**Background**

A maker of drive components builds small automation axes and wants its own AC servo motor, with a position encoder, for robot joints and belt axes. Customers now bolt on motors of the common 60 mm frame, so ours must replace them without changes to the machine. A separate drive supplies 220 V, 3.5 A steadily and 10.5 A at peak.

**Goals**

- 400 W: 1.27 N m at 3000 rpm, 4.57 N m at peak, 6000 rpm at most.
- Absolute position within one turn, 23 bits.
- Cogging of at most 1 % of rated torque.
- Rotor inertia of at most 0.65 kg cm².
- 15,000 h bearing life at 3000 rpm with 245 N across the middle of the shaft end and 98 N pushing inward.
- Factory cost near 45 US dollars, at 60,000 motors a year.

**Constraints**

- Mounting face: 60 mm square, pilot 50 h7, four M5 screws on a 70 mm circle. A straight key must reach every screw from behind.
- Shaft end: 14 h6, ending 30 mm in front of the mounting face, with a 5 mm key and an M5 thread 10 mm deep.
- At most 105 mm long behind the mounting face. Cable outlets may stand up to 17 mm above one side of the square.
- At most 1.45 kg with cables.
- Two cables of about 0.3 m, ending in the drive's four-way power plug and nine-way encoder plug.
- IP65, including the shaft.
- Continuous rated duty in air of 40 °C, bolted to an aluminium plate of 250 x 250 x 6 mm. Winding insulation to class F.
- The maker's press dies can free only one kind of part each, and its moulds have no unscrewing cores.

## Design

**Torque inside a 60 mm square**

The rating is consistent: 1.27 N m x 314 rad/s = 399 W. The square leaves room for a stator of 55 mm, with 2.5 mm of housing at the middle of each flat. I choose a stack of 40 mm and a rotor of 36.8 mm over its wrap, in a bore of 37.6 mm, so the air gap is 0.4 mm. The shear in the gap is then 1.27 / (2π x 0.0186² x 0.04) = 14.6 kPa, modest for a closed motor without a fan.

A 50 mm stack would run cooler, but it loses twice. The body would grow from 95.2 to 105.2 mm, over the limit. The inertia would also go over: the core with the shaft inside it gives 0.28 kg cm² and the magnets 0.20, and a quarter more of both lifts the total from about 0.56 to 0.68.

For the winding I weigh eight poles against ten, both on twelve slots. Ten poles have a winding factor of 0.933 against 0.866, so eight would need 8 % more current and lose 16 % more in the copper. Ten poles also cog 60 times a turn in small steps, where eight cog 24 times. One cogging step is 6 degrees, so I split the magnets into two rows and offset them by 3 degrees, half a step, which cancels the main part. One rotor sheet serves both rows: its tongue stands 1.5 degrees off the poles' symmetry, and the rear pack is turned over.

Each tooth carries 56 turns of 0.4 mm wire, four coils in series per phase, in star. I expect 0.6 N m/A when hot, so rated torque takes about 2.1 A. At 6000 rpm the back EMF is 0.6 / √3 x 628 = 218 V between lines when hot and more when cold, practically the whole supply, so the drive must weaken the field near top speed.

The cost aim settles the steel. Sheets of 0.35 mm would lose less at 250 Hz, but the stack would need 114 of them instead of 80. I take 0.5 mm M400-50A. Since a die frees only one part, rotor and stator sheets come from separate strips, and the disc from the stator's middle is scrap.

**Holding the iron**

The housing is an A380 die casting with the flange in one piece. An extruded tube with a separate front shield would need a cheaper tool, but adds a joint between bearing and stator, with only 0.4 mm of air to spend on errors. In the casting, the 35 mm bearing seat and the 55 mm stator seat both open to the rear and can be turned in one clamping.

The stator is shrunk in with 0.08 mm. Aluminium outgrows steel by 55 x 11e-6 x 93 K = 0.056 mm when the housing is at 113 °C, which leaves little grip. A 1.5 mm pin therefore enters a notch behind one tooth. Every tooth gets the same notch, because a single one would upset the symmetry and cog. Epoxy fills the coil ends and carries heat to the housing.

The shaft is 42CrMo4. Its core seat is turned to 16.05 mm and knurled, so that it bites into punched bores whose size scatters. At peak torque the key sees 4.57 / 0.007 = 653 N, under 20 MPa on its sides.

**Bearings and a still disc**

The bearing centres are 61.3 mm apart, and the side load acts 24.7 mm ahead of the front one. The front bearing takes 245 x 86 / 61.3 = 344 N and the rear 99 N. A 6202 goes in front and a 6001 behind. The rear one also takes the 98 N push and 80 N from a wave washer, about 335 N equivalent, so its life is (5100 / 335)³ million turns, or about 19,600 h. The front one lasts longer.

I locate the shaft at the rear bearing. If the front one were fixed, the different growth of shaft and housing would change the gap between code disc and sensor by about 0.06 mm. A circlip and retaining compound hold the outer ring in the die-cast rear shield, and the encoder hub clamps the inner ring. The price is that an outward pull above 80 N takes up the rear bearing's play.

A glass disc of 26 mm turns 1.6 mm below a bought reflective 23-bit sensor. The hub leaves 0.1 mm all round for centring the disc by its track before the glue cures. The moulded PBT cup that carries the board passes over the hub's flange with 0.5 mm to spare, a narrow gap that keeps bearing grease off the glass.

**Cables out, water kept out**

Cables leaving at the rear would be simple, but the 10.5 mm gland nut alone would bring the length to 105.7 mm. Two moulded boxes on top point their glands forward instead. The encoder box's pad bridges one corner hollow, and under it I leave 7.1 mm for the key to the mounting screw.

The cover and boxes are glass-filled PA6. A cast cover would need machining and cost more. Gland threads are cut after moulding: our moulds cannot unscrew from the nuts, and on the boxes a parting line would run across the thread.

A lip seal closes the shaft, two O-rings squeezed 19 to 23 % close the shield, and each box has a gasket. In each gland a rubber sleeve seals the cable and a split claw grips it. Rubber on the hot housing, shield or shaft is FKM, because NBR is good for about 100 °C. The encoder gasket and gland sleeves should stay near 90 °C, so they are NBR, which is cheaper, unless the heat test shows more than 100 °C.

The three phase cores run unbroken through a grommet to a ring-shaped connection board and are potted there. That saves a connector in a tight space, but the power cable can't be changed in service. The earth core has its own lug and screw on the housing. The encoder cable plugs into its board and can be replaced.

**Putting it together**

The wound stator drops into the heated housing, is pinned, wired and potted. The rotor is wrapped and balanced on its two brass rings, then gets both bearings, the shield and the hub. It goes in from the rear, since the 35 mm front bearing passes the 37.6 mm bore. One shield screw stands off the pattern, so shield and cover fit only one way. Oil seal, power box, cup, disc and board follow. The motor then runs against a reference encoder, and the board stores the error map and pole angle. Cover, encoder box and glands close it. For encoder service the cover comes off with four screws, and its slack wires let it lift far enough to unplug them.

**Check against the brief**

- Rated 1.27 N m at 3000 rpm: met by calculation at about 2.2 A with drag, within the drive's 3.5 A; to be tested.
- Peak 4.57 N m: not shown yet, with the drive's peak limit set to 8.2 A. At 7.6 A, saturation would leave about 4.5 N m in the gap, slightly too little. Even at half of 0.6 N m/A, the extra 0.6 A adds 0.18 N m, and the resulting 4.68 covers 4.57 and about 0.04 of drag by only 1.5 %. The drive has current in hand, but the power plug is rated 9 A, so the limit stays below that. The price is copper that heats 16 % faster at peak than at 7.6 A. A field calculation must confirm the torque, or winding or plug must change. To be tested.
- 6000 rpm: to be tested with field weakening.
- 23 bits absolute: met by the sensor's rating; accuracy to be tested.
- Cogging: estimated under 0.3 %; to be tested.
- Inertia: met, 0.56 of 0.65 kg cm².
- Bearing life: met for fatigue, about 19,600 h at the rear bearing, the worse one; the grease is still to be chosen, and its life at over 100 °C is to be worked out against 15,000 h and tested.
- Mounting face, shaft end and key access: met, with a 50 mm pilot, 70 mm circle, shaft ending at 30 mm and 7.1 mm for the key. The 14 mm seat itself is 25.5 mm long, because a shoulder stops the hub clear of the pilot and the seal. Whether hubs now in use need more is still to be asked of the buyer.
- Length: met, 95.2 of 105 mm. Outlets: met, 14.9 of 17 mm at the power gland's nut.
- Mass: met, 1.30 kg specified with cables against 1.45; about 0.43 kg turning, 0.30 of stator iron and copper, 0.24 of castings and 0.2 of the rest stay below it.
- Cables and plugs: met, about 0.3 m with four-way and nine-way plugs.
- IP65: to be tested.
- Heat: copper loses 1.5 x 2.18² x 6.3 ohm = 45 W cold, about 63 W hot. I estimate 128 °C in the winding, inside class F's 155 °C; to be tested. Wire, paper and resin are class F; the PBT end insulators need a grade proven for it. The weak spots are a housing at about 113 °C, for which the cover has a warning label, still unprinted, and a board socket rated 105 °C where I expect 103 °C. That is too close for an estimate: measure it in place, or fit a socket and plug rated higher.
- Die limits: met by dies and moulds that each free one part, with threads cut afterwards. Volume: not shown; machine times for 60,000 a year have to be worked out.
- Cost: not costed; quotes and work times must be summed against 45 dollars before release. The 0.5 mm steel, moulded cover and selective use of FKM serve it.

design.py (build123d, millimetres) builds the pieces and their assembly, and ends with product, the parts list, where each made piece names the folder of its shop programs. Its other words: bodies: what moves as one, the first standing still; joins: how the copies of a body hold; joints: a tree, each at 0 in the pose drawn; flexible: thin and springy; cables: drawn only; order: each copy with the way it comes from, and how far; show: about six seconds of the product at work; in_place: wound, tied or threaded where it sits; yearly: how many are made in a year; spec: the ratings, loads, sizes and flows of such a product; drives: what moves each axis; tools: tool points with their payload. Part 1 of 2:

FILE: design.py
"""400 W AC servo motor: 60 mm flange, 10 poles, 12 slots, 23-bit optical encoder, 1.27 N m at 3000 rpm.

Pieces on the motor's axis are built along z, from the mounting face rearward, with y up.
The two cable boxes are built standing on their seats, with the gland toward -y.
"""
from functools import cache
from math import ceil, copysign, cos, radians, sin, tan

from build123d import *


# Mounting face: the usual 60 mm servo flange (pilot 50 h7, 4 x M5 on 70, shaft 14 h6 x 30)
FRAME, FLANGE_T, FLANGE_R, FLANGE_EDGE, FLANGE_CHAMFER_D = 60, 7, 5.3, 0.8, 79
BOLT_CIRCLE, BOLT_HOLE = 70, 5.5
PILOT_D, PILOT_H = 50, 2.8
POCKET_R, POCKET_ARC, POCKET_DEPTH, POCKET_BLEND = (19.1, 22.4), 76, 1.8, 0.3
SHAFT_D, SHAFT_OUT, END_THREAD, END_THREAD_L, END_DRILL_L, END_SINK = 14, 30, 5, 10, 12.5, 6.6
KEY_W, KEY_L, KEYWAY_L, KEYWAY_DEPTH, KEY_HOLE_AT = 5, 22, 22.5, 3, 8.5  # GB/T 1096 form C
KEY_TURN, KEY_CHAMFER, KEY_TIGHT = 16, 0.25, 0.02
TIP_CHAMFER = (0.9, 1.5)
AXIS_H = FRAME / 2
LEAD_IN = 0.4

# Housing
BODY_L, MOTOR_L = 70, 95.2
HOLLOW_AT, HOLLOW_R, HOLLOW_SPLAY, LOBE_R = 20.2, 5, 2.5, 1.8
FACE_STOCK, STOCK = 0.8, 0.4
SEAL_D, SEAL_W, WEB_BORE = 29, 5, 26
GARTER_R, GARTER_Z, GARTER_WIRE = 9.3, 1.5, 1
SEAL_PAD_R, SEAL_PAD_RIB, SEAL_PAD_PITCH = 11.8, (2.4, 0.6, 0.5), 1
FRONT_WALL, BOSS_D, BOSS_END, RIB_W, RIB_END = 4, 39.6, 12.6, 2.8, 10.5
RELIEF_D, SPIGOT_BORE, SPIGOT_PLAY = 54.2, 55.5, 0.04
UNDERCUT_W, UNDERCUT = 1.1, 0.2
WINDOW_AT, WINDOW, WINDOW_R, WINDOW_DRAFT = (0, 63.8), (7.6, 3.2), 1.4, 4  # way of the phase leads
EARTH_AT = (-6.1, 60.2)
SHIELD_SCREW_AT, COVER_SCREW_AT = (16, 26), (-16.3, 26.3)  # each four times round the axis
ODD_SCREW_AT = (17.2, 25.2)  # one shield screw stands off the pattern, so that shield and cover fit one way only
REAR_THREAD_L, REAR_DRILL_L = 8, 9.5
BOX_THREAD_L, BOX_DRILL_L = 2.85, 3.5

# Bearings as bore, outside, width, inner ring; the rear one is located
FRONT_BEARING, FRONT_BEARING_Z = (15, 35, 11, 21.4), 4.2
REAR_BEARING, REAR_BEARING_Z = (12, 28, 8, 17.1), 67
BEARING_TIGHT, SEAT_PLAY = 0.01, 0.02
WAVE_D, WAVE_T, WAVE_PRESS = (28.5, 34.5), 0.5, 0.2
SEAL_END = SEAL_W - PILOT_H
SEAT_FLOOR = SEAL_END + 1
FRONT_BEARING_END = FRONT_BEARING_Z + FRONT_BEARING[2]
REAR_BEARING_END = REAR_BEARING_Z + REAR_BEARING[2]

# Stator
SHEET_T, SHEETS, STACK_Z = 0.5, 80, 18
STACK_L = SHEETS * SHEET_T
STACK_END = STACK_Z + STACK_L
SLOTS, STATOR_D, STATOR_BORE, SHRINK_FIT = 12, 55, 37.6, 0.08
SLOT_PITCH = 360 / SLOTS
FIRST_TOOTH = -SLOT_PITCH / 2
TOOTH_W, SLOT_FROM, SLOT_TO, SLOT_FLOOR, SLOT_MOUTH, SLOT_R = 4.3, 19.5, 24.9, 25.25, 2.2, 0.3
BACK_NOTCH = (1.1, 1.9)  # depth and width; every tooth has one, so that the stator keeps its symmetry and does not cog
LOCK_PIN_AT, LOCK_PIN_D, LOCK_PIN_L, LOCK_PIN_SUNK = (-7.1, 56), 1.5, 4, 0.2  # in a back notch, inside the power box's gasket
TAB_L, TAB_PLAY, FIRST_TAB = 1.2, 0.05, FIRST_TOOTH + 2 * SLOT_PITCH
LINER_T, WEDGE_W = 0.2, 3.8
INSULATOR_D, INSULATOR_T, INSULATOR_H, CHEEK_W, CHEEK_H = (37.8, 54), 1, 4.8, 6.4, 3.8
GATE_FLAT, GATE_WALL = 26.5, 1.1  # a flat on the insulator's rim keeps the gate's vestige clear of the housing
# A coil's side has 13 mm2, and its enamelled wire takes 9.3; copper fills 38 % of the lined slot
MAGNET_WIRE_D, TURNS, NEEDLE_LANE, COIL_END = 0.4, 56, 1.6, 2.8
VOLTS, PEAK_AMPS = 220, 8.2
PIN_R, PIN_SPREAD, PIN_D, PIN_SQUARE, PIN_BARB, PIN_IN, PIN_L, PIN_HOLE = 26, 5, 0.66, 0.5, 0.72, 3.9, 5.5, 1
LEAD_NOTCH, PIN_WRAP = (1.7, 1.9), (1.3, 0.5)
RING_BOARD_D, RING_BOARD_T, RING_NOTCH_W, RING_NOTCH_AT = (38.4, 54.2), 1, 6.2, 23.7
RING_BOARD_Z = STACK_END + INSULATOR_H
POST_R, POST_ANGLES, POST_D, POST_H = 21.8, {"U": 60, "V": 90, "W": 120}, 1, 1.5
LEAD_PITCH, LEAD_Z, POTTING_END = 2.2, RING_BOARD_Z + RING_BOARD_T + 0.85, 65.8
HOLE_OVER_LEAD = 0.2

# Rotor
POLES, CORE_D, CORE_BORE, CORE_TIGHT = 10, 31, 16, 0.05
# The core seat has a straight knurl, DIN 82 RAA; its crests rise to about 16.25 and bite into the punched bores. It is drawn as turned
KNURL_PITCH, KNURL_DEPTH = 0.6, 0.1
MAGNET_D, MAGNET_EDGE, MAGNET_ARC, ROW_OFFSET = 36.4, 2, 32, 3
NIB_W, NIB_H = 0.8, 0.6
PACKS = (range(SHEETS // 2), range(SHEETS // 2, SHEETS))
GUIDE_W, GUIDE_FLOOR, GUIDE_PLAY = 3, 7, 0.05  # the shaft's groove, which clocks the sheets by their tongues
FIRST_POLE = 90 + ROW_OFFSET / 2  # the rear pack is turned over, which gives the whole offset
WRAP_T = 0.2
BALANCE_D, BALANCE_T = 36, 1.5
COLLAR_D, NECK_D, TAIL_D, TAIL_END = 19, 15.6, 8, 79
SHOULDER_Z = -3.5  # stops a hub clear of the pilot and the oil seal
TAIL_THREAD, TAIL_THREAD_L, TAIL_DRILL_L, TAIL_SINK = 3, 7.5, 9, 4

# Rear shield
SHIELD_Z, SHIELD_END, SHIELD_WALL, SHIELD_BORE = 66, 76.5, 3, 24
SHIELD_D = SPIGOT_BORE - SPIGOT_PLAY
BAND_D, EAR_T, EAR_D = 56.8, 2, 4.9
SHIELD_BOSS_D, SCREW_R, SCREW_BOSS_D = 34, 17, 5.6
ENCODER_TURN, BOARD_THREAD_L, BOARD_DRILL_L, SCREW_BOSS_L = 90, 5, 6, 8
ORING_BORE, ORING_CORD, GROOVE_D, GROOVE_W, GROOVE_Z = 53, 1.5, 53.2, 2, (68, 74.7)
CLIP_T, CLIP_GROOVE_D, CLIP_GROOVE_W, CLIP_MARGIN = 1.2, 29.4, 1.3, 2.1  # DIN 472 for a bore of 28
SHIELD_BOSS_Z = REAR_BEARING_Z - CLIP_GROOVE_W - CLIP_MARGIN

# Encoder
HUB_D, HUB_FLANGE_D, HUB_FLANGE_T, HUB_FLOOR, HUB_END, HUB_TIGHT = 14, 18, 3.5, 79.4, 81, 0.02
DISC_D, DISC_T, DISC_Z, TRACK_R = (11.6, 26), 1, 79.5, 10.7
DISC_FLOAT = 0.1  # room to centre the disc by its track
CUP_D, CUP_WALL, CUP_PILOT = 40.4, 1.5, 1
CUP_HOLE = HUB_FLANGE_D + 1  # passes over the hub's flange, and its narrow gap keeps bearing grease off the disc
BOARD_Z, BOARD_T, BOARD_HOLE, BOARD_PEG, BOARD_PEG_ANGLES = 83, 1.6, 7, 1.5, (150, 270)
SENSOR = (5, 5, 0.9)
SOCKET_AT, SOCKET_TURN, SOCKET, SOCKET_FRONT = (11.5, 2), 100, (8, 4.2, 3.4), 2.6  # Molex PicoBlade, five ways
SOCKET_MOUTH, SOCKET_PITCH, BOARD_PLUG = (6.8, 3, 2.4), 1.25, (8, 3.95, 3.2)

# Encoder cover
COVER_END, COVER_WALL, COVER_DRAFT, COVER_EDGE = 87.3, 2, 1, 0.8
CROWN_D, CROWN_DRAFT = 50, 6
HEAD_POCKET_END, COVER_BORE_END = 73.7, 77  # the O-ring's lead-in runs on past the pockets' edges
NOTCH_Z, NOTCH_R, NOTCH_BLEND = 82.8, 3.6, 1.2
PAD_X, PAD_TOP, DRIVER_R = (3, 30), 32, 3.55  # a straight driver passes under the pad to the mounting screw
INSERT_D, INSERT_L, INSERT_HOLE_L = 3, 3, 3.4
SEAT, SEAT_INBOARD = (15.7, 8.4), 3.55
WIRE_SLOT_AT, WIRE_SLOT, WIRE_SLOT_DEPTH = (14.9, 79), (9, 3.8), 14  # passes the board's plug
PAD_CORES = [((14.4, 84.2), (10, 2.4), 4.4), ((18.2, 84.2), (2, 2), 8.8), ((14.9, 76.3), (8.6, 2.6), 3.8)]  # place, size, depth

# Cable boxes, placed by x to the right and y behind the mounting face
DRAFT = 1
BOX_WALL, BOX_EDGE = 1.5, 0.5
POWER_AT, POWER_BOX, POWER_SNOUT = (1.3, 60.3), (18.8, 12.4, 14), 13.5
POWER_FOOT, POWER_FOOT_R, POWER_SCREWS = (28.6, 18, 3), 2.3, (24, 13.4)
BUTTRESS_H, BUTTRESS_TIP = 6.2, 3.2
POWER_GLAND, POWER_NECK = (-2.2, 8.2), 2.6
ENCODER_AT, ENCODER_BOX, ENCODER_SKEW = (-20.4, 77.9), (12.6, 9.6, 10.8), -13
ENCODER_GLAND, ENCODER_SNOUT, ENCODER_NECK = (0.8, 4.8), 7.7, 1.4
ENCODER_SCREWS, ENCODER_EAR = [(-6.9, 1.1), (14.2, -4.3), (14.2, 2.9)], (4.8, 2.4)  # three round the gasket
ENCODER_FOOT, ENCODER_ROOM_W = [(-3.6, -3), *ENCODER_SCREWS[1:], (10.5, 6.2), (2, 6.2), ENCODER_SCREWS[0]], 7.3
LIP_H, LIP_WALL = 0.5, 1
GASKET_T, GASKET_SQUEEZED, POWER_GASKET = 1.5, 1.2, (19.2, 14)
SEAT_DEPTH = LIP_H + GASKET_SQUEEZED
GLAND_THREAD, GLAND_PITCH, GLAND_THREAD_L, GLAND_NECK_D, GLAND_BORE = 10, 0.75, 4.6, 8.9, 6.7
NUT_D, NUT_L, NUT_AF, NUT_HEX_L, NUT_RIB = 12.6, 10.5, 11, 2.2, (3, 0.35)
NUT_THREAD_L, NUT_CORE_D, NUT_MOUTH = GLAND_THREAD_L + 1.4, GLAND_THREAD - GLAND_PITCH, 7.2
POWER_BORE_DEPTH, ENCODER_BORE_DEPTH = 5, 6.5
CONE_Z, CONE_ANGLE, SLEEVE_SEAT_D, SLEEVE_SEAT_L = 7.3, 20, 7.9, 1
CLAW_Z, CLAW_L, CLAW_D, CLAW_BORE, CLAW_SLIT, CLAW_CLOSE = 6.9, 2.8, 9, (6.55, 6.9), 1.8, 0.25
SLEEVE_D, SLEEVE_PRESS, GROMMET_WALL, GROMMET_L, RUBBER_GRIP = 9.1, 0.7, 0.8, 2.6, 0.1
SLEEVE_L, SLEEVE_NOSE = CLAW_Z - GLAND_THREAD_L + SLEEVE_PRESS, 0.6
SEMS_WASHERS = (0.3, 0.5)
PLUG_PITCH, PLUG_L, PLUG_TOWER_L = 4.2, 23.7, 9  # Mini-Universal MATE-N-LOK
POWER_PLUG_W, ENCODER_PLUG_W = 2 * PLUG_PITCH + 1.4, 3 * PLUG_PITCH + 1.4
LUG_T, LUG_REACH, LUG_H, LOCK_WASHER = 0.4, 4.2, 3, (3.1, 5.4, 0.6)
CABLE_D, CORE_WIRE_D, SIGNAL_WIRE_D = 6.5, 1.5, 0.8
CORE_LAY, LUG_TURN = 1.8, 215

# Blank labels as length, height; and where their middles lie
LABEL_T = 0.1
NAMEPLATE, NAMEPLATE_AT = (40, 26), (38.4, 30.6)
WARNING, WARNING_AT = (14.5, 24), (78.6, 30)

CLEARANCE = {2: 2.2, 2.5: 2.7, 3: 3.4}
PITCH = {2: 0.4, 2.5: 0.45, 3: 0.5, 5: 0.8}
ON_BASE = (Align.CENTER, Align.CENTER, Align.MIN)
HANGING = (Align.CENTER, Align.CENTER, Align.MAX)


def polar(r, angle):
    return r * cos(radians(angle)), r * sin(radians(angle))


def spaced(r, count, start=0):
    return [polar(r, start + 360 * k / count) for k in range(count)]


def quartered(x, y):
    return [(x, y), (-y, x), (-x, -y), (y, -x)]


def slope(length, angle):
    return length * tan(radians(angle))


def level(z):
    return Plane.XY.offset(z)


def from_top(y):
    """A plane that looks down on the motor; its own x and y are the motor's x and z."""
    return Plane((0, y, 0), x_dir=(1, 0, 0), z_dir=(0, -1, 0))


BOLT_HOLES = spaced(BOLT_CIRCLE / 2, 4, 45)
SHIELD_SCREWS, COVER_SCREWS = [ODD_SCREW_AT, *quartered(*SHIELD_SCREW_AT)[1:]], quartered(*COVER_SCREW_AT)
BOARD_SCREWS = spaced(SCREW_R, 3, ENCODER_TURN)
BOARD_PEGS = [polar(SCREW_R, a) for a in BOARD_PEG_ANGLES]
TEETH = [FIRST_TOOTH + SLOT_PITCH * k for k in range(SLOTS)]
PIN_ANGLES = [tooth + side * PIN_SPREAD for tooth in TEETH for side in (-1, 1)]
PINS = [polar(PIN_R, a) for a in PIN_ANGLES]
POSTS = {phase: polar(POST_R, a) for phase, a in POST_ANGLES.items()}
LEAD_X = {"U": LEAD_PITCH, "V": 0, "W": -LEAD_PITCH}
FOOT_HOLES = [(i * POWER_SCREWS[0] / 2, j * POWER_SCREWS[1] / 2) for i in (1, -1) for j in (-1, 1)]
BOX_HOLES = [(-POWER_AT[0] - x, POWER_AT[1] + y) for x, y in FOOT_HOLES]
POWER_ROOM = (POWER_BOX[0] - 2 * BOX_WALL, POWER_BOX[1] - 2 * BOX_WALL)
LIP = (SEAT[0] - 0.3, SEAT[1] - 0.3)
LIP_ROOM = (LIP[0] - 2 * LIP_WALL, LIP[1] - 2 * LIP_WALL)
POWER_MOUTH = Plane((POWER_GLAND[0], -POWER_FOOT[1] / 2, POWER_GLAND[1]), x_dir=(1, 0, 0), z_dir=(0, -1, 0))
ENCODER_MOUTH = Plane((ENCODER_GLAND[0], -ENCODER_SNOUT, ENCODER_GLAND[1]), x_dir=(1, 0, 0), z_dir=(0, -1, 0))
SKEWED = Plane.XY.rotated((0, 0, -ENCODER_SKEW))


def half_section(points):
    """Half of a round piece's section, from (radius, z) corners."""
    with BuildSketch(Plane.XZ) as section:
        with BuildLine():
            Polyline(points, close=True)
        make_face()
    return section.sketch


def chamfered_ring(inside, outside, width, edge):
    a, b = inside / 2, outside / 2
    return half_section([(a, edge), (a + edge, 0), (b - edge, 0), (b, edge), (b, width - edge), (b - edge, width), (a + edge, width), (a, width - edge)])


def flat_ring(inside, outside, thickness):
    with BuildPart() as ring:
        with BuildSketch():
            Circle(outside / 2)
            Circle(inside / 2, mode=Mode.SUBTRACT)
        extrude(amount=thickness)
    return ring.part


def sharp(part, edge):
    """Whether two faces meet at an angle along this edge."""
    a, b = [face.normal_at(edge @ 0.5) for face in part.faces() if edge in face.edges()]
    return a.get_angle(b) > 10


def body_outline():
    """The square frame with a hollow at each corner for the mounting screw."""
    mouth = HOLLOW_AT - slope(FRAME / 2 - HOLLOW_AT, HOLLOW_SPLAY)
    corners = zip(quartered(FRAME / 2, mouth), quartered(HOLLOW_AT, HOLLOW_AT), quartered(mouth, FRAME / 2))
    with BuildSketch() as outline:
        Polygon(*[point for corner in corners for point in corner], align=None)
        fillet([v for v in outline.vertices() if abs(abs(v.X) - abs(v.Y)) < 0.01], HOLLOW_R)
        fillet([v for v in outline.vertices() if max(abs(v.X), abs(v.Y)) > FRAME / 2 - 0.01], LOBE_R)
    return outline.sketch


def pilot_pockets():
    with BuildSketch() as sector:
        Circle(POCKET_R[1])
        Circle(POCKET_R[0], mode=Mode.SUBTRACT)
        Polygon((0, 0), polar(FRAME, -POCKET_ARC / 2), polar(FRAME, POCKET_ARC / 2), align=None, mode=Mode.INTERSECT)
        fillet(sector.vertices(), 2 * POCKET_BLEND)
    with BuildSketch(level(-PILOT_H)) as pockets:
        with PolarLocations(0, 4):
            add(sector.sketch)
    return pockets.sketch


# Turned contours of the housing, as (radius, z)
HOUSING_FACE = [(PILOT_D / 2 - LEAD_IN, -PILOT_H), (PILOT_D / 2, LEAD_IN - PILOT_H), (PILOT_D / 2, 0), (FLANGE_CHAMFER_D / 2, 0), (FLANGE_CHAMFER_D / 2 + 1.5, 1.5)]
SEAL_SEAT = [(SEAL_D / 2 + 0.3, -PILOT_H), (SEAL_D / 2, 0.6 - PILOT_H), (SEAL_D / 2, SEAL_END), (WEB_BORE / 2, SEAL_END), (WEB_BORE / 2, SEAT_FLOOR)]
FRONT_SEAT_R = (FRONT_BEARING[1] + SEAT_PLAY) / 2
STATOR_SEAT = [(SPIGOT_BORE / 2 + 0.3, BODY_L), (SPIGOT_BORE / 2, BODY_L - 0.8), (SPIGOT_BORE / 2, STACK_END + 1), (STATOR_D / 2, STACK_END), (STATOR_D / 2, STACK_Z), (RELIEF_D / 2, STACK_Z), (RELIEF_D / 2, BOSS_END)]
FRONT_SEAT = [(FRONT_SEAT_R + LEAD_IN, BOSS_END), (FRONT_SEAT_R, BOSS_END - 2 * LEAD_IN), (FRONT_SEAT_R, SEAT_FLOOR), (WEB_BORE / 2, SEAT_FLOOR)]


@cache
def housing_skin():
    with BuildPart() as skin:
        with BuildSketch(level(-FACE_STOCK)):
            RectangleRounded(FRAME, FRAME, FLANGE_R)
        extrude(amount=FLANGE_T + FACE_STOCK)
        fillet(skin.faces().sort_by(Axis.Z)[-1].edges(), FLANGE_EDGE)
        extrude(level(-FACE_STOCK) * body_outline(), FACE_STOCK + BODY_L + STOCK)
        with BuildSketch(level(-FACE_STOCK)):
            Circle(PILOT_D / 2 + 0.5)
        extrude(amount=FACE_STOCK - PILOT_H, taper=5)
        extrude(pilot_pockets(), POCKET_DEPTH, taper=8, mode=Mode.SUBTRACT)
        fillet(skin.edges().filter_by_position(Axis.Z, POCKET_DEPTH - PILOT_H - 0.01, POCKET_DEPTH - PILOT_H + 0.01), POCKET_BLEND)
    return skin.part


@cache
def housing_room():
    """The cored inside, with the bearing boss and its six ribs"""
    rear, boss_top, floor = BODY_L + STOCK, BOSS_END + STOCK, SEAT_FLOOR + STOCK
    mouth_r = SPIGOT_BORE / 2 - 0.3
    wall_r = mouth_r - slope(rear - FRONT_WALL, 0.8)
    seat_r, seal_r, web_r = FRONT_SEAT_R - 0.3, SEAL_D / 2 - 0.3, WEB_BORE / 2 - 0.3
    with BuildPart() as room:
        with BuildSketch(Plane.XZ) as section:
            Polygon((0, -PILOT_H), (seal_r, -PILOT_H), (seal_r - 0.4, SEAL_END - STOCK), (web_r, SEAL_END - STOCK), (web_r - 0.2, floor), (seat_r - 0.5, floor), (seat_r, boss_top),
                    (BOSS_D / 2, boss_top), (BOSS_D / 2 + 0.5, FRONT_WALL), (wall_r, FRONT_WALL), (mouth_r, rear), (0, rear), align=None)
            fillet([v for v in section.vertices() if abs(v.Y - FRONT_WALL) < 0.01], 1.2)
            fillet([v for v in section.vertices() if v.X > web_r + 0.1 and 0 < v.Y < floor + 0.01], 0.6)
        revolve(axis=Axis.Z)
        with BuildSketch(level(FRONT_WALL - 0.2)):
            with PolarLocations((BOSS_D + RELIEF_D) / 4, 6):
                Rectangle((RELIEF_D - BOSS_D) / 2 + 1.6, RIB_W)
        extrude(amount=RIB_END - FRONT_WALL + 0.2, taper=3.5, mode=Mode.SUBTRACT)
        fillet(room.edges(Select.NEW), 0.8)
    return room.part


def bolt_hole_cores():
    with BuildPart() as cores:
        with BuildSketch(level(-FACE_STOCK)):
            with Locations(BOLT_HOLES):
                Circle(BOLT_HOLE / 2 - 0.3)
        extrude(amount=FLANGE_T + FACE_STOCK, taper=3)
    return cores.part


def lead_window():
    with BuildPart() as window:
        with BuildSketch(from_top(FRAME / 2)):
            with Locations(WINDOW_AT):
                RectangleRounded(*WINDOW, WINDOW_R)
        extrude(amount=4, taper=WINDOW_DRAFT)
    return window.part


@cache
def housing_casting():
    with BuildPart() as casting:
        add(housing_skin())
        for cored in (housing_room(), bolt_hole_cores(), lead_window()):
            add(cored, mode=Mode.SUBTRACT)
    return casting.part


@cache
def make_housing():
    outside = HOUSING_FACE[-1][0]
    with BuildPart() as housing:
        add(housing_casting())
        revolve(half_section([*HOUSING_FACE, (outside, -PILOT_H - 1), (HOUSING_FACE[0][0] - 1, -PILOT_H - 1)]), Axis.Z, mode=Mode.SUBTRACT)
        revolve(half_section([(0, -PILOT_H), *SEAL_SEAT[:-1], *reversed(STATOR_SEAT + FRONT_SEAT), (outside, BODY_L), (outside, BODY_L + 1), (0, BODY_L + 1)]), Axis.Z, mode=Mode.SUBTRACT)
        with Locations((0, 0, STACK_Z)):
            Cylinder(STATOR_D / 2 + UNDERCUT, UNDERCUT_W, align=ON_BASE, mode=Mode.SUBTRACT)
        with Locations(level(FLANGE_T)), Locations(BOLT_HOLES):
            Cylinder(BOLT_HOLE / 2, FLANGE_T, align=HANGING, mode=Mode.SUBTRACT)
        for thread, places in ((2.5, SHIELD_SCREWS), (3, COVER_SCREWS)):
            with Locations(level(BODY_L)), Locations(places):
                Cylinder(thread / 2, REAR_DRILL_L, align=HANGING, mode=Mode.SUBTRACT)
        with Locations(from_top(FRAME / 2)):
            with Locations(BOX_HOLES):
                Cylinder(2 / 2, BOX_DRILL_L, align=ON_BASE, mode=Mode.SUBTRACT)
            with Locations(EARTH_AT):
                Cylinder(3 / 2, 5, align=ON_BASE, mode=Mode.SUBTRACT)
            with Locations(LOCK_PIN_AT):
                Cylinder(LOCK_PIN_D / 2, LOCK_PIN_L + 1, align=ON_BASE, mode=Mode.SUBTRACT)
    return housing.part


# Turned contours of the rear shield, as (radius, z)
FRONT_SPIGOT = [(SHIELD_D / 2 - LEAD_IN, SHIELD_Z), (SHIELD_D / 2, SHIELD_Z + LEAD_IN), (SHIELD_D / 2, BODY_L), (BOLT_CIRCLE / 2, BODY_L)]
REAR_SPIGOT = [(SHIELD_D / 2 - LEAD_IN, SHIELD_END), (SHIELD_D / 2, SHIELD_END - LEAD_IN), (SHIELD_D / 2, BODY_L + EAR_T), (BOLT_CIRCLE / 2, BODY_L + EAR_T)]
REAR_SEAT_R = (REAR_BEARING[1] + SEAT_PLAY) / 2
REAR_SEAT = [(SHIELD_BOSS_D / 2 + 1, SHIELD_BOSS_Z), (REAR_SEAT_R + LEAD_IN, SHIELD_BOSS_Z), (REAR_SEAT_R, SHIELD_BOSS_Z + 2 * LEAD_IN), (REAR_SEAT_R, REAR_BEARING_END), (SHIELD_BORE / 2, REAR_BEARING_END), (SHIELD_BORE / 2, SHIELD_END)]


def shield_ears(play=0):
    """The band round the shield with its four screw ears."""
    with BuildSketch() as ears:
        Circle(BAND_D / 2 + play)
        for x, y in SHIELD_SCREWS:
            SlotCenterPoint((0.8 * x, 0.8 * y), (x, y), EAR_D + 2 * play)
    return ears.sketch


@cache
def shield_casting():
    front, rear, boss_top, plate = SHIELD_Z - STOCK, SHIELD_END + STOCK, SHIELD_BOSS_Z - STOCK, SHIELD_END - SHIELD_WALL
    band, boss_r, screw_boss_top = BODY_L - FACE_STOCK, SHIELD_BOSS_D / 2, SHIELD_END - SCREW_BOSS_L
    rim_r, inner_r, seat_r, bore_r = SHIELD_D / 2 + 0.3, SHIELD_D / 2 - SHIELD_WALL, REAR_BEARING[1] / 2 - 0.3, SHIELD_BORE / 2 - 0.3
    with BuildPart() as casting:
        revolve(half_section([(0, boss_top), (rim_r, boss_top), (rim_r, front), (rim_r + 0.2, band), (rim_r + 0.2, BODY_L + EAR_T), (rim_r, rear), (0, rear)]), Axis.Z)
        extrude(level(band) * shield_ears(), FACE_STOCK + EAR_T + STOCK, taper=2)
        with BuildSketch(Plane.XZ) as room:
            Polygon((rim_r, boss_top), (rim_r, front), (inner_r + 0.5, front), (inner_r, plate), (boss_r + 0.5, plate), (boss_r, boss_top), align=None)
            fillet([v for v in room.vertices() if abs(v.Y - plate) < 0.01], 1)
        revolve(axis=Axis.Z, mode=Mode.SUBTRACT)
        with BuildSketch(level(plate + 0.2)):
            with Locations(BOARD_SCREWS):
                Circle(SCREW_BOSS_D / 2 + 0.1)
        extrude(amount=screw_boss_top - plate - 0.2, taper=3)
        fillet([e for e in casting.edges(Select.NEW) if e.center().Z > screw_boss_top + 0.1], 0.8)
        with BuildSketch(level(plate + 0.2)):
            with PolarLocations((boss_r + inner_r) / 2, 6, ENCODER_TURN):
                Rectangle(inner_r - boss_r + 2, RIB_W)
        extrude(amount=-4, taper=4)
        revolve(half_section([(0, boss_top), (seat_r, boss_top), (seat_r - 0.5, REAR_BEARING_END - STOCK), (bore_r, REAR_BEARING_END - STOCK), (bore_r - 0.25, rear), (0, rear)]), Axis.Z, mode=Mode.SUBTRACT)
    return casting.part


def make_rear_shield():
    outside, front, boss_r = FRONT_SPIGOT[-1][0], SHIELD_BOSS_Z - 1, REAR_SEAT[0][0]
    with BuildPart() as shield:
        add(shield_casting())
        revolve(half_section([(0, front), (outside, front), *reversed(FRONT_SPIGOT), (boss_r, SHIELD_Z), *REAR_SEAT, *REAR_SPIGOT, (outside, SHIELD_END + 1), (0, SHIELD_END + 1)]), Axis.Z, mode=Mode.SUBTRACT)
        with BuildSketch(Plane.XZ):
            with Locations([(GROOVE_D / 2, z) for z in GROOVE_Z]):
                Rectangle(2, GROOVE_W, align=(Align.MIN, Align.CENTER))
        revolve(axis=Axis.Z, mode=Mode.SUBTRACT)
        with Locations((0, 0, REAR_BEARING_Z)):
            Cylinder(CLIP_GROOVE_D / 2, CLIP_GROOVE_W, align=HANGING, mode=Mode.SUBTRACT)
        with Locations(level(SHIELD_END)):
            with Locations(SHIELD_SCREWS):
                Hole(CLEARANCE[2.5] / 2)
            with Locations(BOARD_SCREWS):
                Hole(2 / 2, BOARD_DRILL_L)
    return shield.part


def make_circlip():
    """Drawn as it sits in its groove."""
    rim = CLIP_GROOVE_D / 2
    eyes = [polar(rim - 2.6, a) for a in (-20, 20)]
    with BuildPart() as clip:
        with BuildSketch():
            Circle(rim)
            with Locations((0.6, 0)):
                Circle(rim - 2.3, mode=Mode.SUBTRACT)
            Polygon((0, 0), polar(FRAME, -20), polar(FRAME, 20), align=None, mode=Mode.SUBTRACT)
            with Locations(eyes):
                Circle(2)
                Circle(1, mode=Mode.SUBTRACT)
        extrude(amount=CLIP_T)
    return clip.part


# The shaft from each end to its collar, as (radius, z); and the reliefs at its shoulders, as (radius, z at the shoulder, way)
COLLAR_END, CORE_SEAT_END = STACK_Z - BALANCE_T, STACK_END + BALANCE_T + 2.5
FRONT_JOURNAL, REAR_JOURNAL = (FRONT_BEARING[0] + BEARING_TIGHT) / 2, (REAR_BEARING[0] + BEARING_TIGHT) / 2
CORE_SEAT, TAIL_R, JOURNAL_END = (CORE_BORE + CORE_TIGHT) / 2, (TAIL_D + HUB_TIGHT) / 2, REAR_BEARING_END - 0.3
GUIDE_END = COLLAR_END + 0.1
SHAFT_FRONT = [(SHAFT_D / 2 - TIP_CHAMFER[0], -SHAFT_OUT), (SHAFT_D / 2, TIP_CHAMFER[1] - SHAFT_OUT), (SHAFT_D / 2, SHOULDER_Z - 1), (FRONT_JOURNAL, SHOULDER_Z), (FRONT_JOURNAL, FRONT_BEARING_END), (COLLAR_D / 2, FRONT_BEARING_END)]
SHAFT_REAR = [(TAIL_R - LEAD_IN, TAIL_END), (TAIL_R, TAIL_END - LEAD_IN), (TAIL_R, JOURNAL_END), (REAR_JOURNAL - LEAD_IN, JOURNAL_END), (REAR_JOURNAL, JOURNAL_END - LEAD_IN), (REAR_JOURNAL, REAR_BEARING_Z),
              (NECK_D / 2 - 0.3, REAR_BEARING_Z), (NECK_D / 2, REAR_BEARING_Z - 0.3), (NECK_D / 2, CORE_SEAT_END + 1), (CORE_SEAT, CORE_SEAT_END), (CORE_SEAT, COLLAR_END), (COLLAR_D / 2, COLLAR_END)]
SHAFT_RELIEFS = [(FRONT_JOURNAL, FRONT_BEARING_END, -1), (CORE_SEAT, COLLAR_END, 1), (REAR_JOURNAL, REAR_BEARING_Z, 1), (TAIL_R, JOURNAL_END, 1)]


def make_shaft():
    with BuildPart() as shaft:
        revolve(half_section([(0, -SHAFT_OUT), *SHAFT_FRONT, *reversed(SHAFT_REAR), (0, TAIL_END)]), Axis.Z)
        with BuildSketch(Plane.XZ):
            with Locations([(r, z + way * UNDERCUT_W / 2) for r, z, way in SHAFT_RELIEFS]):
                Rectangle(2 * UNDERCUT, UNDERCUT_W)
        revolve(axis=Axis.Z, mode=Mode.SUBTRACT)
        with BuildSketch(from_top(SHAFT_D / 2 - KEYWAY_DEPTH)):
            with Locations((0, -SHAFT_OUT)):
                SlotOverall(2 * KEYWAY_L, KEY_W - KEY_TIGHT, rotation=90)
        extrude(amount=-KEY_W, mode=Mode.SUBTRACT)
        with BuildSketch(from_top(GUIDE_FLOOR)):
            with Locations((0, TAIL_END)):
                SlotOverall(2 * (TAIL_END - GUIDE_END), GUIDE_W, rotation=90)
        extrude(amount=-GUIDE_W, mode=Mode.SUBTRACT)
        with Locations(Plane((0, 0, -SHAFT_OUT), z_dir=(0, 0, -1))):
            CounterSinkHole(END_THREAD / 2, END_SINK / 2, END_DRILL_L, 60)
        with Locations(level(TAIL_END)):
            CounterSinkHole(TAIL_THREAD / 2, TAIL_SINK / 2, TAIL_DRILL_L, 60)
    return shaft.part


def make_key():
    with BuildPart() as key:
        with BuildSketch():
            Rectangle(KEY_L - KEY_W / 2, KEY_W, align=(Align.MIN, Align.CENTER))
            with Locations((KEY_L - KEY_W / 2, 0)):
                Circle(KEY_W / 2)
            with Locations((KEY_HOLE_AT, 0)):  # M3, to jack the key out
                Circle(3 / 2, mode=Mode.SUBTRACT)
        extrude(amount=KEY_W)
        chamfer(key.faces().sort_by(Axis.Z)[-1].outer_wire().edges(), KEY_CHAMFER)
    return key.part


def slot_outline(inset=0):
    """The slot between two teeth, about the x axis."""
    half = SLOT_PITCH / 2
    flank, near, far = TOOTH_W / 2 + inset, SLOT_FROM + inset, SLOT_TO - inset
    tip, root = (Vector(r, flank).rotate(Axis.Z, -half) for r in (near, far))
    with BuildSketch() as slot:
        Polygon((near / cos(radians(half)), 0), (tip.X, tip.Y), (root.X, root.Y), (far / cos(radians(half)), 0), (root.X, -root.Y), (tip.X, -tip.Y), align=None)
        fillet([v for v in slot.vertices() if abs(v.Y) > 1], SLOT_R - inset)
        Rectangle(2 * (SLOT_FLOOR - inset), FRAME, mode=Mode.INTERSECT)
        with Locations((SLOT_FROM, 0)):
            Rectangle(4, SLOT_MOUTH)
    return slot.sketch


def back_notch(inset=0):
    """The notch in the stator's rim behind the tooth on the x axis."""
    depth, width = BACK_NOTCH
    with BuildSketch() as notch:
        with Locations((STATOR_D / 2, 0)):
            RectangleRounded(2 * (depth - inset), width - 2 * inset, SHEET_T - inset)
    return notch.sketch


STATOR_SLOT, STATOR_NOTCH = slot_outline(), back_notch()
COIL_FROM, COIL_TO = SLOT_FROM + 2 * LINER_T + 0.05, SLOT_TO - LINER_T - 0.05
WOUND_L = STACK_L + 2 * INSULATOR_T


def make_stator_pin():
    """Clocks the stator, and keys it when heat has eased the shrink fit."""
    with BuildPart() as pin:
        revolve(chamfered_ring(LOCK_PIN_D - 0.6, LOCK_PIN_D + 0.04, LOCK_PIN_L, 0.12), Axis.Z)
        Box(0.2, LOCK_PIN_D, LOCK_PIN_L, align=(Align.CENTER, Align.MIN, Align.MIN), mode=Mode.SUBTRACT)
    return pin.part


def make_stator_sheet():
    with BuildPart() as sheet:
        with BuildSketch():
            Circle((STATOR_D + SHRINK_FIT) / 2)
            Circle(STATOR_BORE / 2, mode=Mode.SUBTRACT)
            with PolarLocations(0, SLOTS):
                add(STATOR_SLOT, mode=Mode.SUBTRACT)
            with PolarLocations(0, SLOTS, FIRST_TOOTH):
                add(STATOR_NOTCH, mode=Mode.SUBTRACT)
        extrude(amount=SHEET_T)
    return sheet.part


def make_slot_liner():
    """It lines the teeth up to the slot's mouth and runs on through the insulators, so that no wire faces bare iron."""
    room = slot_outline(LINER_T)
    with BuildPart() as liner:
        with BuildSketch(level(-INSULATOR_T)):
            add(STATOR_SLOT)
            add(room, mode=Mode.SUBTRACT)
        extrude(amount=WOUND_L)
    return liner.part


def make_slot_wedge():
    """Folded to a T: its wings lap the liner across the slot's mouth, and its blade parts the two coils."""
    half, wing, floor = SLOT_PITCH / 2, WEDGE_W / 2, SLOT_FLOOR - LINER_T
    face, back = ((SLOT_FROM + k * LINER_T) / cos(radians(half)) for k in (1, 2))
    with BuildPart() as wedge:
        with BuildSketch(level(-INSULATOR_T)):
            Polygon((face, 0), (floor, 0), (floor, LINER_T), (back - slope(LINER_T, half), LINER_T), (back - slope(wing, half), wing), (face - slope(wing, half), wing), align=None)
            mirror(about=Plane.XZ)
        extrude(amount=WOUND_L)
    return wedge.part


@cache
def make_end_insulator():
    tab = back_notch(TAB_PLAY)
    with BuildPart() as insulator:
        with BuildSketch():
            Circle(INSULATOR_D[1] / 2)
            Circle(INSULATOR_D[0] / 2, mode=Mode.SUBTRACT)
            with PolarLocations(0, SLOTS):
                add(STATOR_SLOT, mode=Mode.SUBTRACT)
        extrude(amount=INSULATOR_T)
        # The outer wall and twelve cheeks keep the coil ends on their teeth
        with BuildPart():
            with BuildSketch(level(INSULATOR_T)):
                Circle(INSULATOR_D[1] / 2)
            extrude(amount=INSULATOR_H - INSULATOR_T, taper=DRAFT)
            with BuildSketch(level(INSULATOR_H)):
                RegularPolygon(SLOT_TO + 0.1, SLOTS, major_radius=False)
                split(bisect_by=Plane.YZ.offset(GATE_FLAT - GATE_WALL), keep=Keep.BOTTOM)
            extrude(amount=INSULATOR_T - INSULATOR_H, taper=DRAFT, mode=Mode.SUBTRACT)
        split(bisect_by=Plane((GATE_FLAT, 0, 0), z_dir=(1, 0, slope(1, DRAFT))), keep=Keep.BOTTOM)
        with BuildSketch(level(INSULATOR_T)):
            with PolarLocations(COIL_FROM - 0.05, SLOTS, FIRST_TOOTH):
                Rectangle(2, CHEEK_W, align=(Align.MAX, Align.CENTER))
            Circle(INSULATOR_D[0] / 2, mode=Mode.SUBTRACT)
        extrude(amount=CHEEK_H - INSULATOR_T, taper=DRAFT)
        # Four tabs clock it in the stator's back notches
        with BuildSketch():
            with PolarLocations(0, 4, FIRST_TAB):
                add(tab)
            Circle(STATOR_D / 2 - 0.15, mode=Mode.INTERSECT)
        extrude(amount=-TAB_L)
        with Locations(level(INSULATOR_H)), Locations(PINS):
            Cylinder(PIN_D / 2, PIN_IN, align=HANGING, mode=Mode.SUBTRACT)
        with BuildSketch(level(INSULATOR_H)):
            with Locations([Location((*at, 0), a) for at, a in zip(PINS, PIN_ANGLES)]):
                Rectangle(4, LEAD_NOTCH[0])
        extrude(amount=-LEAD_NOTCH[1], taper=5, mode=Mode.SUBTRACT)
    return insulator.part


@cache
def make_coil():
    """Wound round the tooth on the x axis, with z = 0 in the middle of the stack. Its turns are drawn as one solid"""
    half, width = SLOT_PITCH / 2, TOOTH_W + 2 * LINER_T
    with BuildPart() as coil:
        for r in (COIL_FROM, COIL_TO):
            build = slope(r, half) - NEEDLE_LANE / 2 / cos(radians(half)) - width / 2
            with BuildSketch(Plane.YZ.offset(r)):
                RectangleRounded(width + 2 * build, WOUND_L + 2 * COIL_END, COIL_END)
        loft()
        with BuildSketch():
            RegularPolygon(SLOT_FLOOR - LINER_T - 0.05, SLOTS, major_radius=False)
        extrude(amount=STACK_L, both=True, mode=Mode.INTERSECT)
        with BuildSketch(Plane.YZ):
            Rectangle(width, WOUND_L)
        extrude(amount=SLOT_TO, mode=Mode.SUBTRACT)
        # Its start and finish run out to two pins and are wrapped round them
        for side in (-1, 1):
            out = Vector(*polar(1, side * PIN_SPREAD))
            at_pin = out * PIN_R + (0, 0, STACK_L / 2 + INSULATOR_H - LEAD_NOTCH[1] + 0.3)
            with BuildSketch(Plane(at_pin, z_dir=out)):
                Circle(MAGNET_WIRE_D / 2)
            extrude(amount=-2.2)
            with Locations(Plane(at_pin, x_dir=out, z_dir=(0, 0, 1))):
                Cylinder(PIN_WRAP[0] / 2, PIN_WRAP[1])
                Box(PIN_SQUARE, PIN_SQUARE, PIN_WRAP[1], mode=Mode.SUBTRACT)
    return coil.part


def make_coil_pin():
    """Its corners and two swaged barbs bite into the insulator's round hole."""
    with BuildPart() as pin:
        Box(PIN_SQUARE, PIN_SQUARE, PIN_L, align=ON_BASE)
        with BuildSketch(Plane.XZ):
            Polygon((-PIN_SQUARE / 2, 0.3), (PIN_SQUARE / 2, 0.3), (PIN_BARB / 2, 0.9), (-PIN_BARB / 2, 0.9), align=None)
        extrude(amount=0.08, both=True)
    return pin.part


def make_solder_post():
    r = POST_D / 2
    with BuildPart() as post:
        revolve(half_section([(0, -RING_BOARD_T), (r, -RING_BOARD_T), (r, 0), (1, 0), (1, 0.2), (r, 0.2), (r, POST_H - 0.3), (0.9, POST_H - 0.3), (0.9, POST_H), (0, POST_H)]), Axis.Z)
    return post.part


def make_connection_board():
    with BuildPart() as board:
        with BuildSketch():
            Circle(RING_BOARD_D[1] / 2)
            Circle(RING_BOARD_D[0] / 2, mode=Mode.SUBTRACT)
            with Locations((0, RING_NOTCH_AT)):  # the phase leads come in here, between two coils
                RectangleRounded(RING_NOTCH_W, RING_NOTCH_W, 1, align=(Align.CENTER, Align.MIN), mode=Mode.SUBTRACT)
            with Locations(PINS):
                Circle(PIN_HOLE / 2, mode=Mode.SUBTRACT)
            with Locations(*POSTS.values()):
                Circle((POST_D + HOLE_OVER_LEAD) / 2, mode=Mode.SUBTRACT)
        extrude(amount=RING_BOARD_T)
    return board.part


def lead_way(phase):
    """A phase lead from the grommet's inner end to its post, as points with their headings."""
    x, (post_x, post_y), down = LEAD_X[phase], POSTS[phase], (0, -1, 0)
    way = [((x, FRAME / 2 - GROMMET_L, WINDOW_AT[1]), down), ((x, RING_NOTCH_AT, LEAD_Z), down)]
    if not x:
        return [*way, ((0, post_y, LEAD_Z), down)]
    bend = copysign(RING_NOTCH_AT - post_y, x)
    return [*way, ((x + bend, post_y, LEAD_Z), (x, 0, 0)), ((post_x, post_y, LEAD_Z), (x, 0, 0))]


def make_front_potting():
    """Cast round a mandrel in the stator's bore. It fills the slots and the coils too, but is drawn only beyond their ends"""
    bore, wall, coil_end = STATOR_BORE / 2, STATOR_D / 2, STACK_Z - INSULATOR_T - COIL_END
    housing, insulator = make_housing(), Pos(0, 0, STACK_Z) * Rot(180, 0, 0) * make_end_insulator()
    with BuildPart() as resin:
        revolve(half_section([(bore, FRONT_WALL), (wall, FRONT_WALL), (wall, coil_end), (bore, coil_end)]), Axis.Z)
        add([housing, insulator], mode=Mode.SUBTRACT)
    return resin.part


def make_rear_potting():
    """Embeds the pins, the connection board, its posts and the leads."""
    bore, wall, rim, coil_end = STATOR_BORE / 2, SPIGOT_BORE / 2, INSULATOR_D[1] / 2, STACK_END + INSULATOR_T + COIL_END
    pin = make_coil_pin()
    embedded = [Pos(0, 0, STACK_END) * make_end_insulator(), Pos(0, 0, RING_BOARD_Z) * make_connection_board(), [place * pin for place in PIN_PLACES],
                GROMMET_PLACE * make_lead_grommet(), EARTH_SCREW_PLACE * make_earth_screw()]
    with BuildPart() as resin:
        revolve(half_section([(bore, coil_end), (rim, coil_end), (rim, STACK_END + 1), (wall, STACK_END + 1), (wall, POTTING_END), (bore, POTTING_END)]), Axis.Z)
        for pieces in embedded:
            add(pieces, mode=Mode.SUBTRACT)
        with Locations(POST_PLACES), Locations((0, 0, POST_H)):  # each post with its solder
            Cylinder(POST_D, POST_H + RING_BOARD_T, align=HANGING, mode=Mode.SUBTRACT)
        for phase in POSTS:
            (start, down), (rise, _), *rest = lead_way(phase)
            with BuildLine() as way:
                entry = Line(Vector(start) + (0, GROMMET_L, 0), start)
                middle = TangentArc(start, (Vector(start) + rise) / 2, tangent=down)
                TangentArc(middle @ 1, rise, tangent=middle % 1)
                bend = TangentArc(rise, rest[0][0], tangent=down) @ 1 if rest[1:] else rise
                Line(bend, rest[-1][0])
            with BuildSketch(Plane(entry @ 0, z_dir=down)):
                Circle(CORE_WIRE_D / 2 + 0.05)
            sweep(path=way.line, mode=Mode.SUBTRACT)
    return resin.part


PIN_PLACES = [Location((*at, RING_BOARD_Z - PIN_IN), a) for at, a in zip(PINS, PIN_ANGLES)]
POST_PLACES = [Location((*POSTS[phase], RING_BOARD_Z + RING_BOARD_T), a) for phase, a in POST_ANGLES.items()]
TOP_FACE = Plane((0, FRAME / 2, 0), x_dir=(-1, 0, 0), z_dir=(0, 1, 0)).location
GROMMET_PLACE = TOP_FACE * Pos(-WINDOW_AT[0], WINDOW_AT[1])
EARTH_PLACE = TOP_FACE * Pos(-EARTH_AT[0], EARTH_AT[1]) * Rot(0, 0, LUG_TURN)
EARTH_SCREW_PLACE = EARTH_PLACE * Pos(0, 0, LUG_T + LOCK_WASHER[2])


def rotor_bore():
    """With the tongue that runs in the shaft's groove."""
    with BuildSketch() as bore:
        Circle(CORE_BORE / 2)
        with Locations((0, GUIDE_FLOOR + 0.15)):
            RectangleRounded(GUIDE_W - GUIDE_PLAY, GUIDE_W, SHEET_T / 2, align=(Align.CENTER, Align.MIN), mode=Mode.SUBTRACT)
    return bore.sketch


def make_rotor_sheet():
    bore = rotor_bore()
    with BuildPart() as sheet:
        with BuildSketch():
            Circle(CORE_D / 2)
            with PolarLocations(CORE_D / 2, POLES, FIRST_POLE + 180 / POLES):  # nibs space the magnets
                RectangleRounded(2 * NIB_H, NIB_W, SHEET_T / 2)
            add(bore, mode=Mode.SUBTRACT)
        extrude(amount=SHEET_T)
    return sheet.part


def make_magnet():
    """Thinner at its edges, against cogging."""
    seat, edge, half = CORE_D / 2, CORE_D / 2 + MAGNET_EDGE, MAGNET_ARC / 2
    with BuildPart() as magnet:
        with BuildSketch():
            with BuildLine():
                ThreePointArc(polar(edge, -half), (MAGNET_D / 2, 0), polar(edge, half))
                Line(polar(edge, half), polar(seat, half))
                ThreePointArc(polar(seat, half), (seat, 0), polar(seat, -half))
                Line(polar(seat, -half), polar(edge, -half))
            make_face()
        extrude(amount=STACK_L / 2)
    return magnet.part


def make_magnet_wrap():
    return flat_ring(MAGNET_D, MAGNET_D + 2 * WRAP_T, STACK_L)


def make_balance_ring():
    """Drawn without the drillings that balance each rotor to G2.5"""
    return flat_ring(CORE_BORE, BALANCE_D, BALANCE_T)


def ball_track(bore, outside):
    """Radius of the balls' circle, and of a ball."""
    return (bore + outside) / 4, 0.15 * (outside - bore)


def make_inner_ring(bore, outside, width, split):
    with BuildPart() as ring:
        revolve(chamfered_ring(bore, split, width, 0.3), Axis.Z)
        track, ball = ball_track(bore, outside)
        with Locations((0, 0, width / 2)):
            Torus(track, ball + 0.02, mode=Mode.SUBTRACT)
    return ring.part


def make_outer_ring(bore, outside, width, split):
    """With its shields; balls and cage are drawn as the ring that they sweep"""
    track, ball = ball_track(bore, outside)
    with BuildPart() as ring:
        revolve(chamfered_ring(split + 0.4, outside, width, 0.3), Axis.Z)
        with Locations((0, 0, width / 2)):
            Torus(track, ball)
    return ring.part


def make_wave_washer():
    """Three waves, pressed 0.8 for 80 N. Drawn a little into the bearing instead of at its free height"""
    rise = FRONT_BEARING_Z - SEAT_FLOOR + WAVE_PRESS - WAVE_T
    with BuildLine() as rims:
        for d in WAVE_D:
            Spline([(*polar(d / 2, a), rise * (1 - cos(radians(3 * a))) / 2) for a in range(0, 360, 10)], periodic=True)
    with BuildPart() as washer:
        extrude(Face.make_surface_from_curves(*rims.edges()), WAVE_T, dir=(0, 0, 1))
    return washer.part

def make_oil_seal():
    """Its open side faces outward; the lip is drawn free, a little into the shaft."""
    shaft, rim, floor = FRONT_BEARING[0] / 2, SEAL_D / 2 + 0.1, SEAL_W - 1.4
    with BuildPart() as seal:
        revolve(half_section([(shaft + 0.5, 0.4), (GARTER_R, 0.4), (GARTER_R, floor), (rim - 1.7, floor), (rim - 1.5, 0.3), (rim - 1.2, 0), (rim - 0.2, 0), (rim, 0.3), (rim, SEAL_W - 0.6),
                              (rim - 0.4, SEAL_W), (shaft + 0.1, SEAL_W), (shaft + 0.7, floor), (shaft - 0.25, GARTER_Z)]), Axis.Z)
        with Locations((0, 0, GARTER_Z)):
            Torus(GARTER_R, GARTER_WIRE / 2 - 0.05, mode=Mode.SUBTRACT)
        with Locations(level(floor)), PolarLocations(SEAL_PAD_R, 6, 30), GridLocations(0, SEAL_PAD_PITCH, 1, 3):
            Box(*SEAL_PAD_RIB, align=HANGING)
    return seal.part


def make_garter_spring():
    with BuildPart() as spring:
        Torus(GARTER_R, GARTER_WIRE / 2)
    return spring.part


def make_o_ring():
    with BuildPart() as ring:
        Torus((ORING_BORE + ORING_CORD) / 2, ORING_CORD / 2)
    return ring.part


# Encoder hub, as (radius, z)
DISC_SEAT_R = DISC_D[0] / 2 - DISC_FLOAT
HUB_FRONT = [(HUB_D / 2 - 0.3, REAR_BEARING_END), (HUB_D / 2, REAR_BEARING_END + 0.3), (HUB_D / 2, DISC_Z - HUB_FLANGE_T), (HUB_FLANGE_D / 2, DISC_Z - HUB_FLANGE_T)]
HUB_REAR = [(DISC_SEAT_R - 0.3, HUB_END), (DISC_SEAT_R, HUB_END - 0.3), (DISC_SEAT_R, DISC_Z), (HUB_FLANGE_D / 2, DISC_Z)]
HUB_BORE = [(TAIL_D / 2 + 0.3, REAR_BEARING_END), (TAIL_D / 2, REAR_BEARING_END + 0.3), (TAIL_D / 2, HUB_FLOOR), (CLEARANCE[3] / 2, HUB_FLOOR)]


def make_encoder_hub():
    with BuildPart() as hub:
        revolve(half_section([*HUB_FRONT, *reversed(HUB_REAR), (CLEARANCE[3] / 2, HUB_END), *reversed(HUB_BORE)]), Axis.Z)
    return hub.part


def make_code_disc():
    with BuildPart() as disc:
        revolve(chamfered_ring(*DISC_D, DISC_T, 0.15), Axis.Z)
    return disc.part


def make_encoder_body():
    height = BOARD_Z - SHIELD_END
    outer, inner, lean = CUP_D / 2, CUP_D / 2 - CUP_WALL, slope(height, DRAFT)
    pilot = SHIELD_BORE / 2 - 0.08
    with BuildPart() as cup:
        revolve(half_section([(CUP_HOLE / 2, 0), (pilot - 1.1, 0), (pilot - 1.05, -CUP_PILOT), (pilot - 0.2, -CUP_PILOT), (pilot, -CUP_PILOT / 2), (pilot, 0), (outer + lean, 0), (outer, height),
                              (inner + lean, height), (inner, CUP_WALL), (CUP_HOLE / 2 + 0.05, CUP_WALL)]), Axis.Z)
        for places, width in ((BOARD_SCREWS, 4.8), (BOARD_PEGS, 2.4)):
            with BuildSketch(level(CUP_WALL)):
                for x, y in places:
                    SlotCenterPoint((1.2 * x, 1.2 * y), (x, y), width)
                Circle(outer - CUP_WALL / 2, mode=Mode.INTERSECT)
            extrude(amount=height - CUP_WALL, taper=DRAFT)
        with BuildSketch(level(height)):
            with Locations(BOARD_PEGS):
                Circle(BOARD_PEG / 2)
        extrude(amount=BOARD_T, taper=3)
        with BuildSketch(level(height)):
            with Locations(BOARD_SCREWS):
                Circle(CLEARANCE[2] / 2 + lean)
        extrude(amount=-height, taper=DRAFT, mode=Mode.SUBTRACT)
    return cup.part


def make_encoder_board():
    with BuildPart() as board:
        with BuildSketch():
            Circle(CUP_D / 2)
            Circle(BOARD_HOLE / 2, mode=Mode.SUBTRACT)
            with Locations(BOARD_SCREWS):
                Circle(CLEARANCE[2] / 2, mode=Mode.SUBTRACT)
            with Locations(BOARD_PEGS):
                Circle(BOARD_PEG / 2 + 0.05, mode=Mode.SUBTRACT)
        extrude(amount=BOARD_T)
    return board.part


def make_optical_sensor():
    with BuildPart() as sensor:
        Box(*SENSOR, align=HANGING)
    return sensor.part


def make_board_socket():
    """Its mouth looks toward -y."""
    with BuildPart() as socket:
        with Locations((0, -SOCKET_FRONT, SOCKET[2] / 2)):
            Box(*SOCKET, align=(Align.CENTER, Align.MIN, Align.CENTER))
            Box(*SOCKET_MOUTH, align=(Align.CENTER, Align.MIN, Align.CENTER), mode=Mode.SUBTRACT)
    return socket.part


def make_board_plug():
    with BuildPart() as plug:
        with Locations((0, -SOCKET_FRONT, SOCKET[2] / 2)):
            Box(*SOCKET_MOUTH, align=(Align.CENTER, Align.MIN, Align.CENTER))
            Box(BOARD_PLUG[0], BOARD_PLUG[1] - SOCKET_MOUTH[1], BOARD_PLUG[2], align=(Align.CENTER, Align.MAX, Align.CENTER))
    return plug.part


SEAT_AT, *PAD_SCREWS = [(-ENCODER_AT[0] - x, ENCODER_AT[1] + y) for x, y in ((SEAT_INBOARD, 0), *ENCODER_SCREWS)]


@cache
def cover_room():
    """The inside of the encoder cover"""
    bore, ceiling, roof = SPIGOT_BORE / 2 + 0.03, COVER_END - COVER_WALL, MOTOR_L - COVER_WALL
    crown = CROWN_D / 2 - COVER_WALL
    with BuildPart() as room:
        revolve(half_section([(0, BODY_L), (bore + LEAD_IN, BODY_L), (bore + LEAD_IN, HEAD_POCKET_END - 0.4), (bore + 0.04, HEAD_POCKET_END + 0.4), (bore, COVER_BORE_END), (bore - 0.3, ceiling - 0.8), (bore - 1.1, ceiling),
                              (crown + 1, ceiling), (crown, ceiling + 1), (crown - slope(roof - ceiling, CROWN_DRAFT), roof - 0.6), (crown - 1.5, roof), (0, roof)]), Axis.Z)
        # Walls round the four screw notches
        with BuildSketch(level(ceiling + 0.5)):
            with Locations(COVER_SCREWS):
                Circle(NOTCH_R + 1.4)
        extrude(amount=NOTCH_Z - COVER_WALL - ceiling - 0.5, taper=2, mode=Mode.SUBTRACT)
        # Pockets for the shield's ears and their screw heads; behind them the corners are cored out
        extrude(level(BODY_L) * shield_ears(0.2), EAR_T + 0.2, taper=DRAFT)
        with BuildSketch(level(BODY_L)):
            for x, y in SHIELD_SCREWS:
                SlotCenterPoint((0.9 * x, 0.9 * y), (x, y), EAR_D + 0.5)
        extrude(amount=HEAD_POCKET_END - BODY_L, taper=DRAFT)
        with BuildSketch(level(BODY_L + EAR_T)):
            with Locations(SHIELD_SCREWS[1:]):
                Circle(1.7)
        extrude(amount=ceiling - 1 - BODY_L - EAR_T, taper=DRAFT)
        with BuildSketch(level(BODY_L)):
            with Locations(COVER_SCREWS):
                Circle(CLEARANCE[3] / 2 + 0.05)
        extrude(amount=NOTCH_Z - BODY_L, taper=0.6)
    return room.part


@cache
def cover_well():
    """Seat of the encoder box with the plug's way, the holes for three inserts and the cores under the foot"""
    with BuildPart() as well:
        with BuildSketch(from_top(PAD_TOP)):
            with Locations(SEAT_AT):
                RectangleRounded(*SEAT, 1.5)
        extrude(amount=SEAT_DEPTH, taper=DRAFT)
        for place, size, depth in ((WIRE_SLOT_AT, WIRE_SLOT, WIRE_SLOT_DEPTH), *PAD_CORES):
            with BuildSketch(from_top(PAD_TOP)):
                with Locations(place):
                    RectangleRounded(*size, 0.6)
            extrude(amount=depth, taper=0.6)
        with Locations(from_top(PAD_TOP)):
            with Locations(PAD_SCREWS[0]):
                Cylinder(INSERT_D / 2, INSERT_HOLE_L + 1, align=ON_BASE)
            with Locations(PAD_SCREWS[1:]):
                Cylinder(INSERT_D / 2, INSERT_HOLE_L, align=ON_BASE)
    return well.part


def cover_pad():
    """The encoder box's pad stands out over one corner hollow, which stays open under it."""
    wall, roof, top = BOLT_HOLES[0][0] - DRIVER_R, BOLT_HOLES[0][1] + DRIVER_R, PAD_TOP + 1
    with BuildPart() as pad:
        with BuildSketch(level(BODY_L)) as outline:
            Polygon((PAD_X[0], HOLLOW_AT), (wall, HOLLOW_AT), (wall, roof), (PAD_X[1], roof), (PAD_X[1], top), (PAD_X[0], top), align=None)
            fillet(outline.vertices().sort_by_distance((wall, roof))[0], DRIVER_R)
        extrude(amount=COVER_END - BODY_L, taper=0.6)
        split(bisect_by=from_top(PAD_TOP))
    return pad.part


@cache
def cover_skin():
    x, y = COVER_SCREW_AT
    with BuildSketch() as notch:
        with Locations((x + NOTCH_R, y - NOTCH_R)):
            RectangleRounded(12, 12, NOTCH_R, align=(Align.MAX, Align.MIN))
    with BuildPart() as skin:
        extrude(level(BODY_L) * body_outline(), COVER_END - BODY_L, taper=COVER_DRAFT)
        with BuildSketch(level(COVER_END)):
            with PolarLocations(0, 4):
                add(notch.sketch)
        extrude(amount=NOTCH_Z - COVER_END, taper=2, mode=Mode.SUBTRACT)
        fillet([e for e in skin.edges() if NOTCH_Z + 1 < e.center().Z < COVER_END - 1 and sharp(skin.part, e)], NOTCH_BLEND)
        fillet(skin.faces().sort_by(Axis.Z)[-1].edges(), COVER_EDGE)
        add(cover_pad())
        with BuildSketch(level(COVER_END)):
            Circle(CROWN_D / 2)
        extrude(amount=MOTOR_L - COVER_END, taper=CROWN_DRAFT)
        fillet(skin.faces().sort_by(Axis.Z)[-1].edges(), COVER_WALL)
    return skin.part


def make_encoder_cover():
    with BuildPart() as cover:
        add(cover_skin())
        add(cover_room(), mode=Mode.SUBTRACT)
        add(cover_well(), mode=Mode.SUBTRACT)
    return cover.part
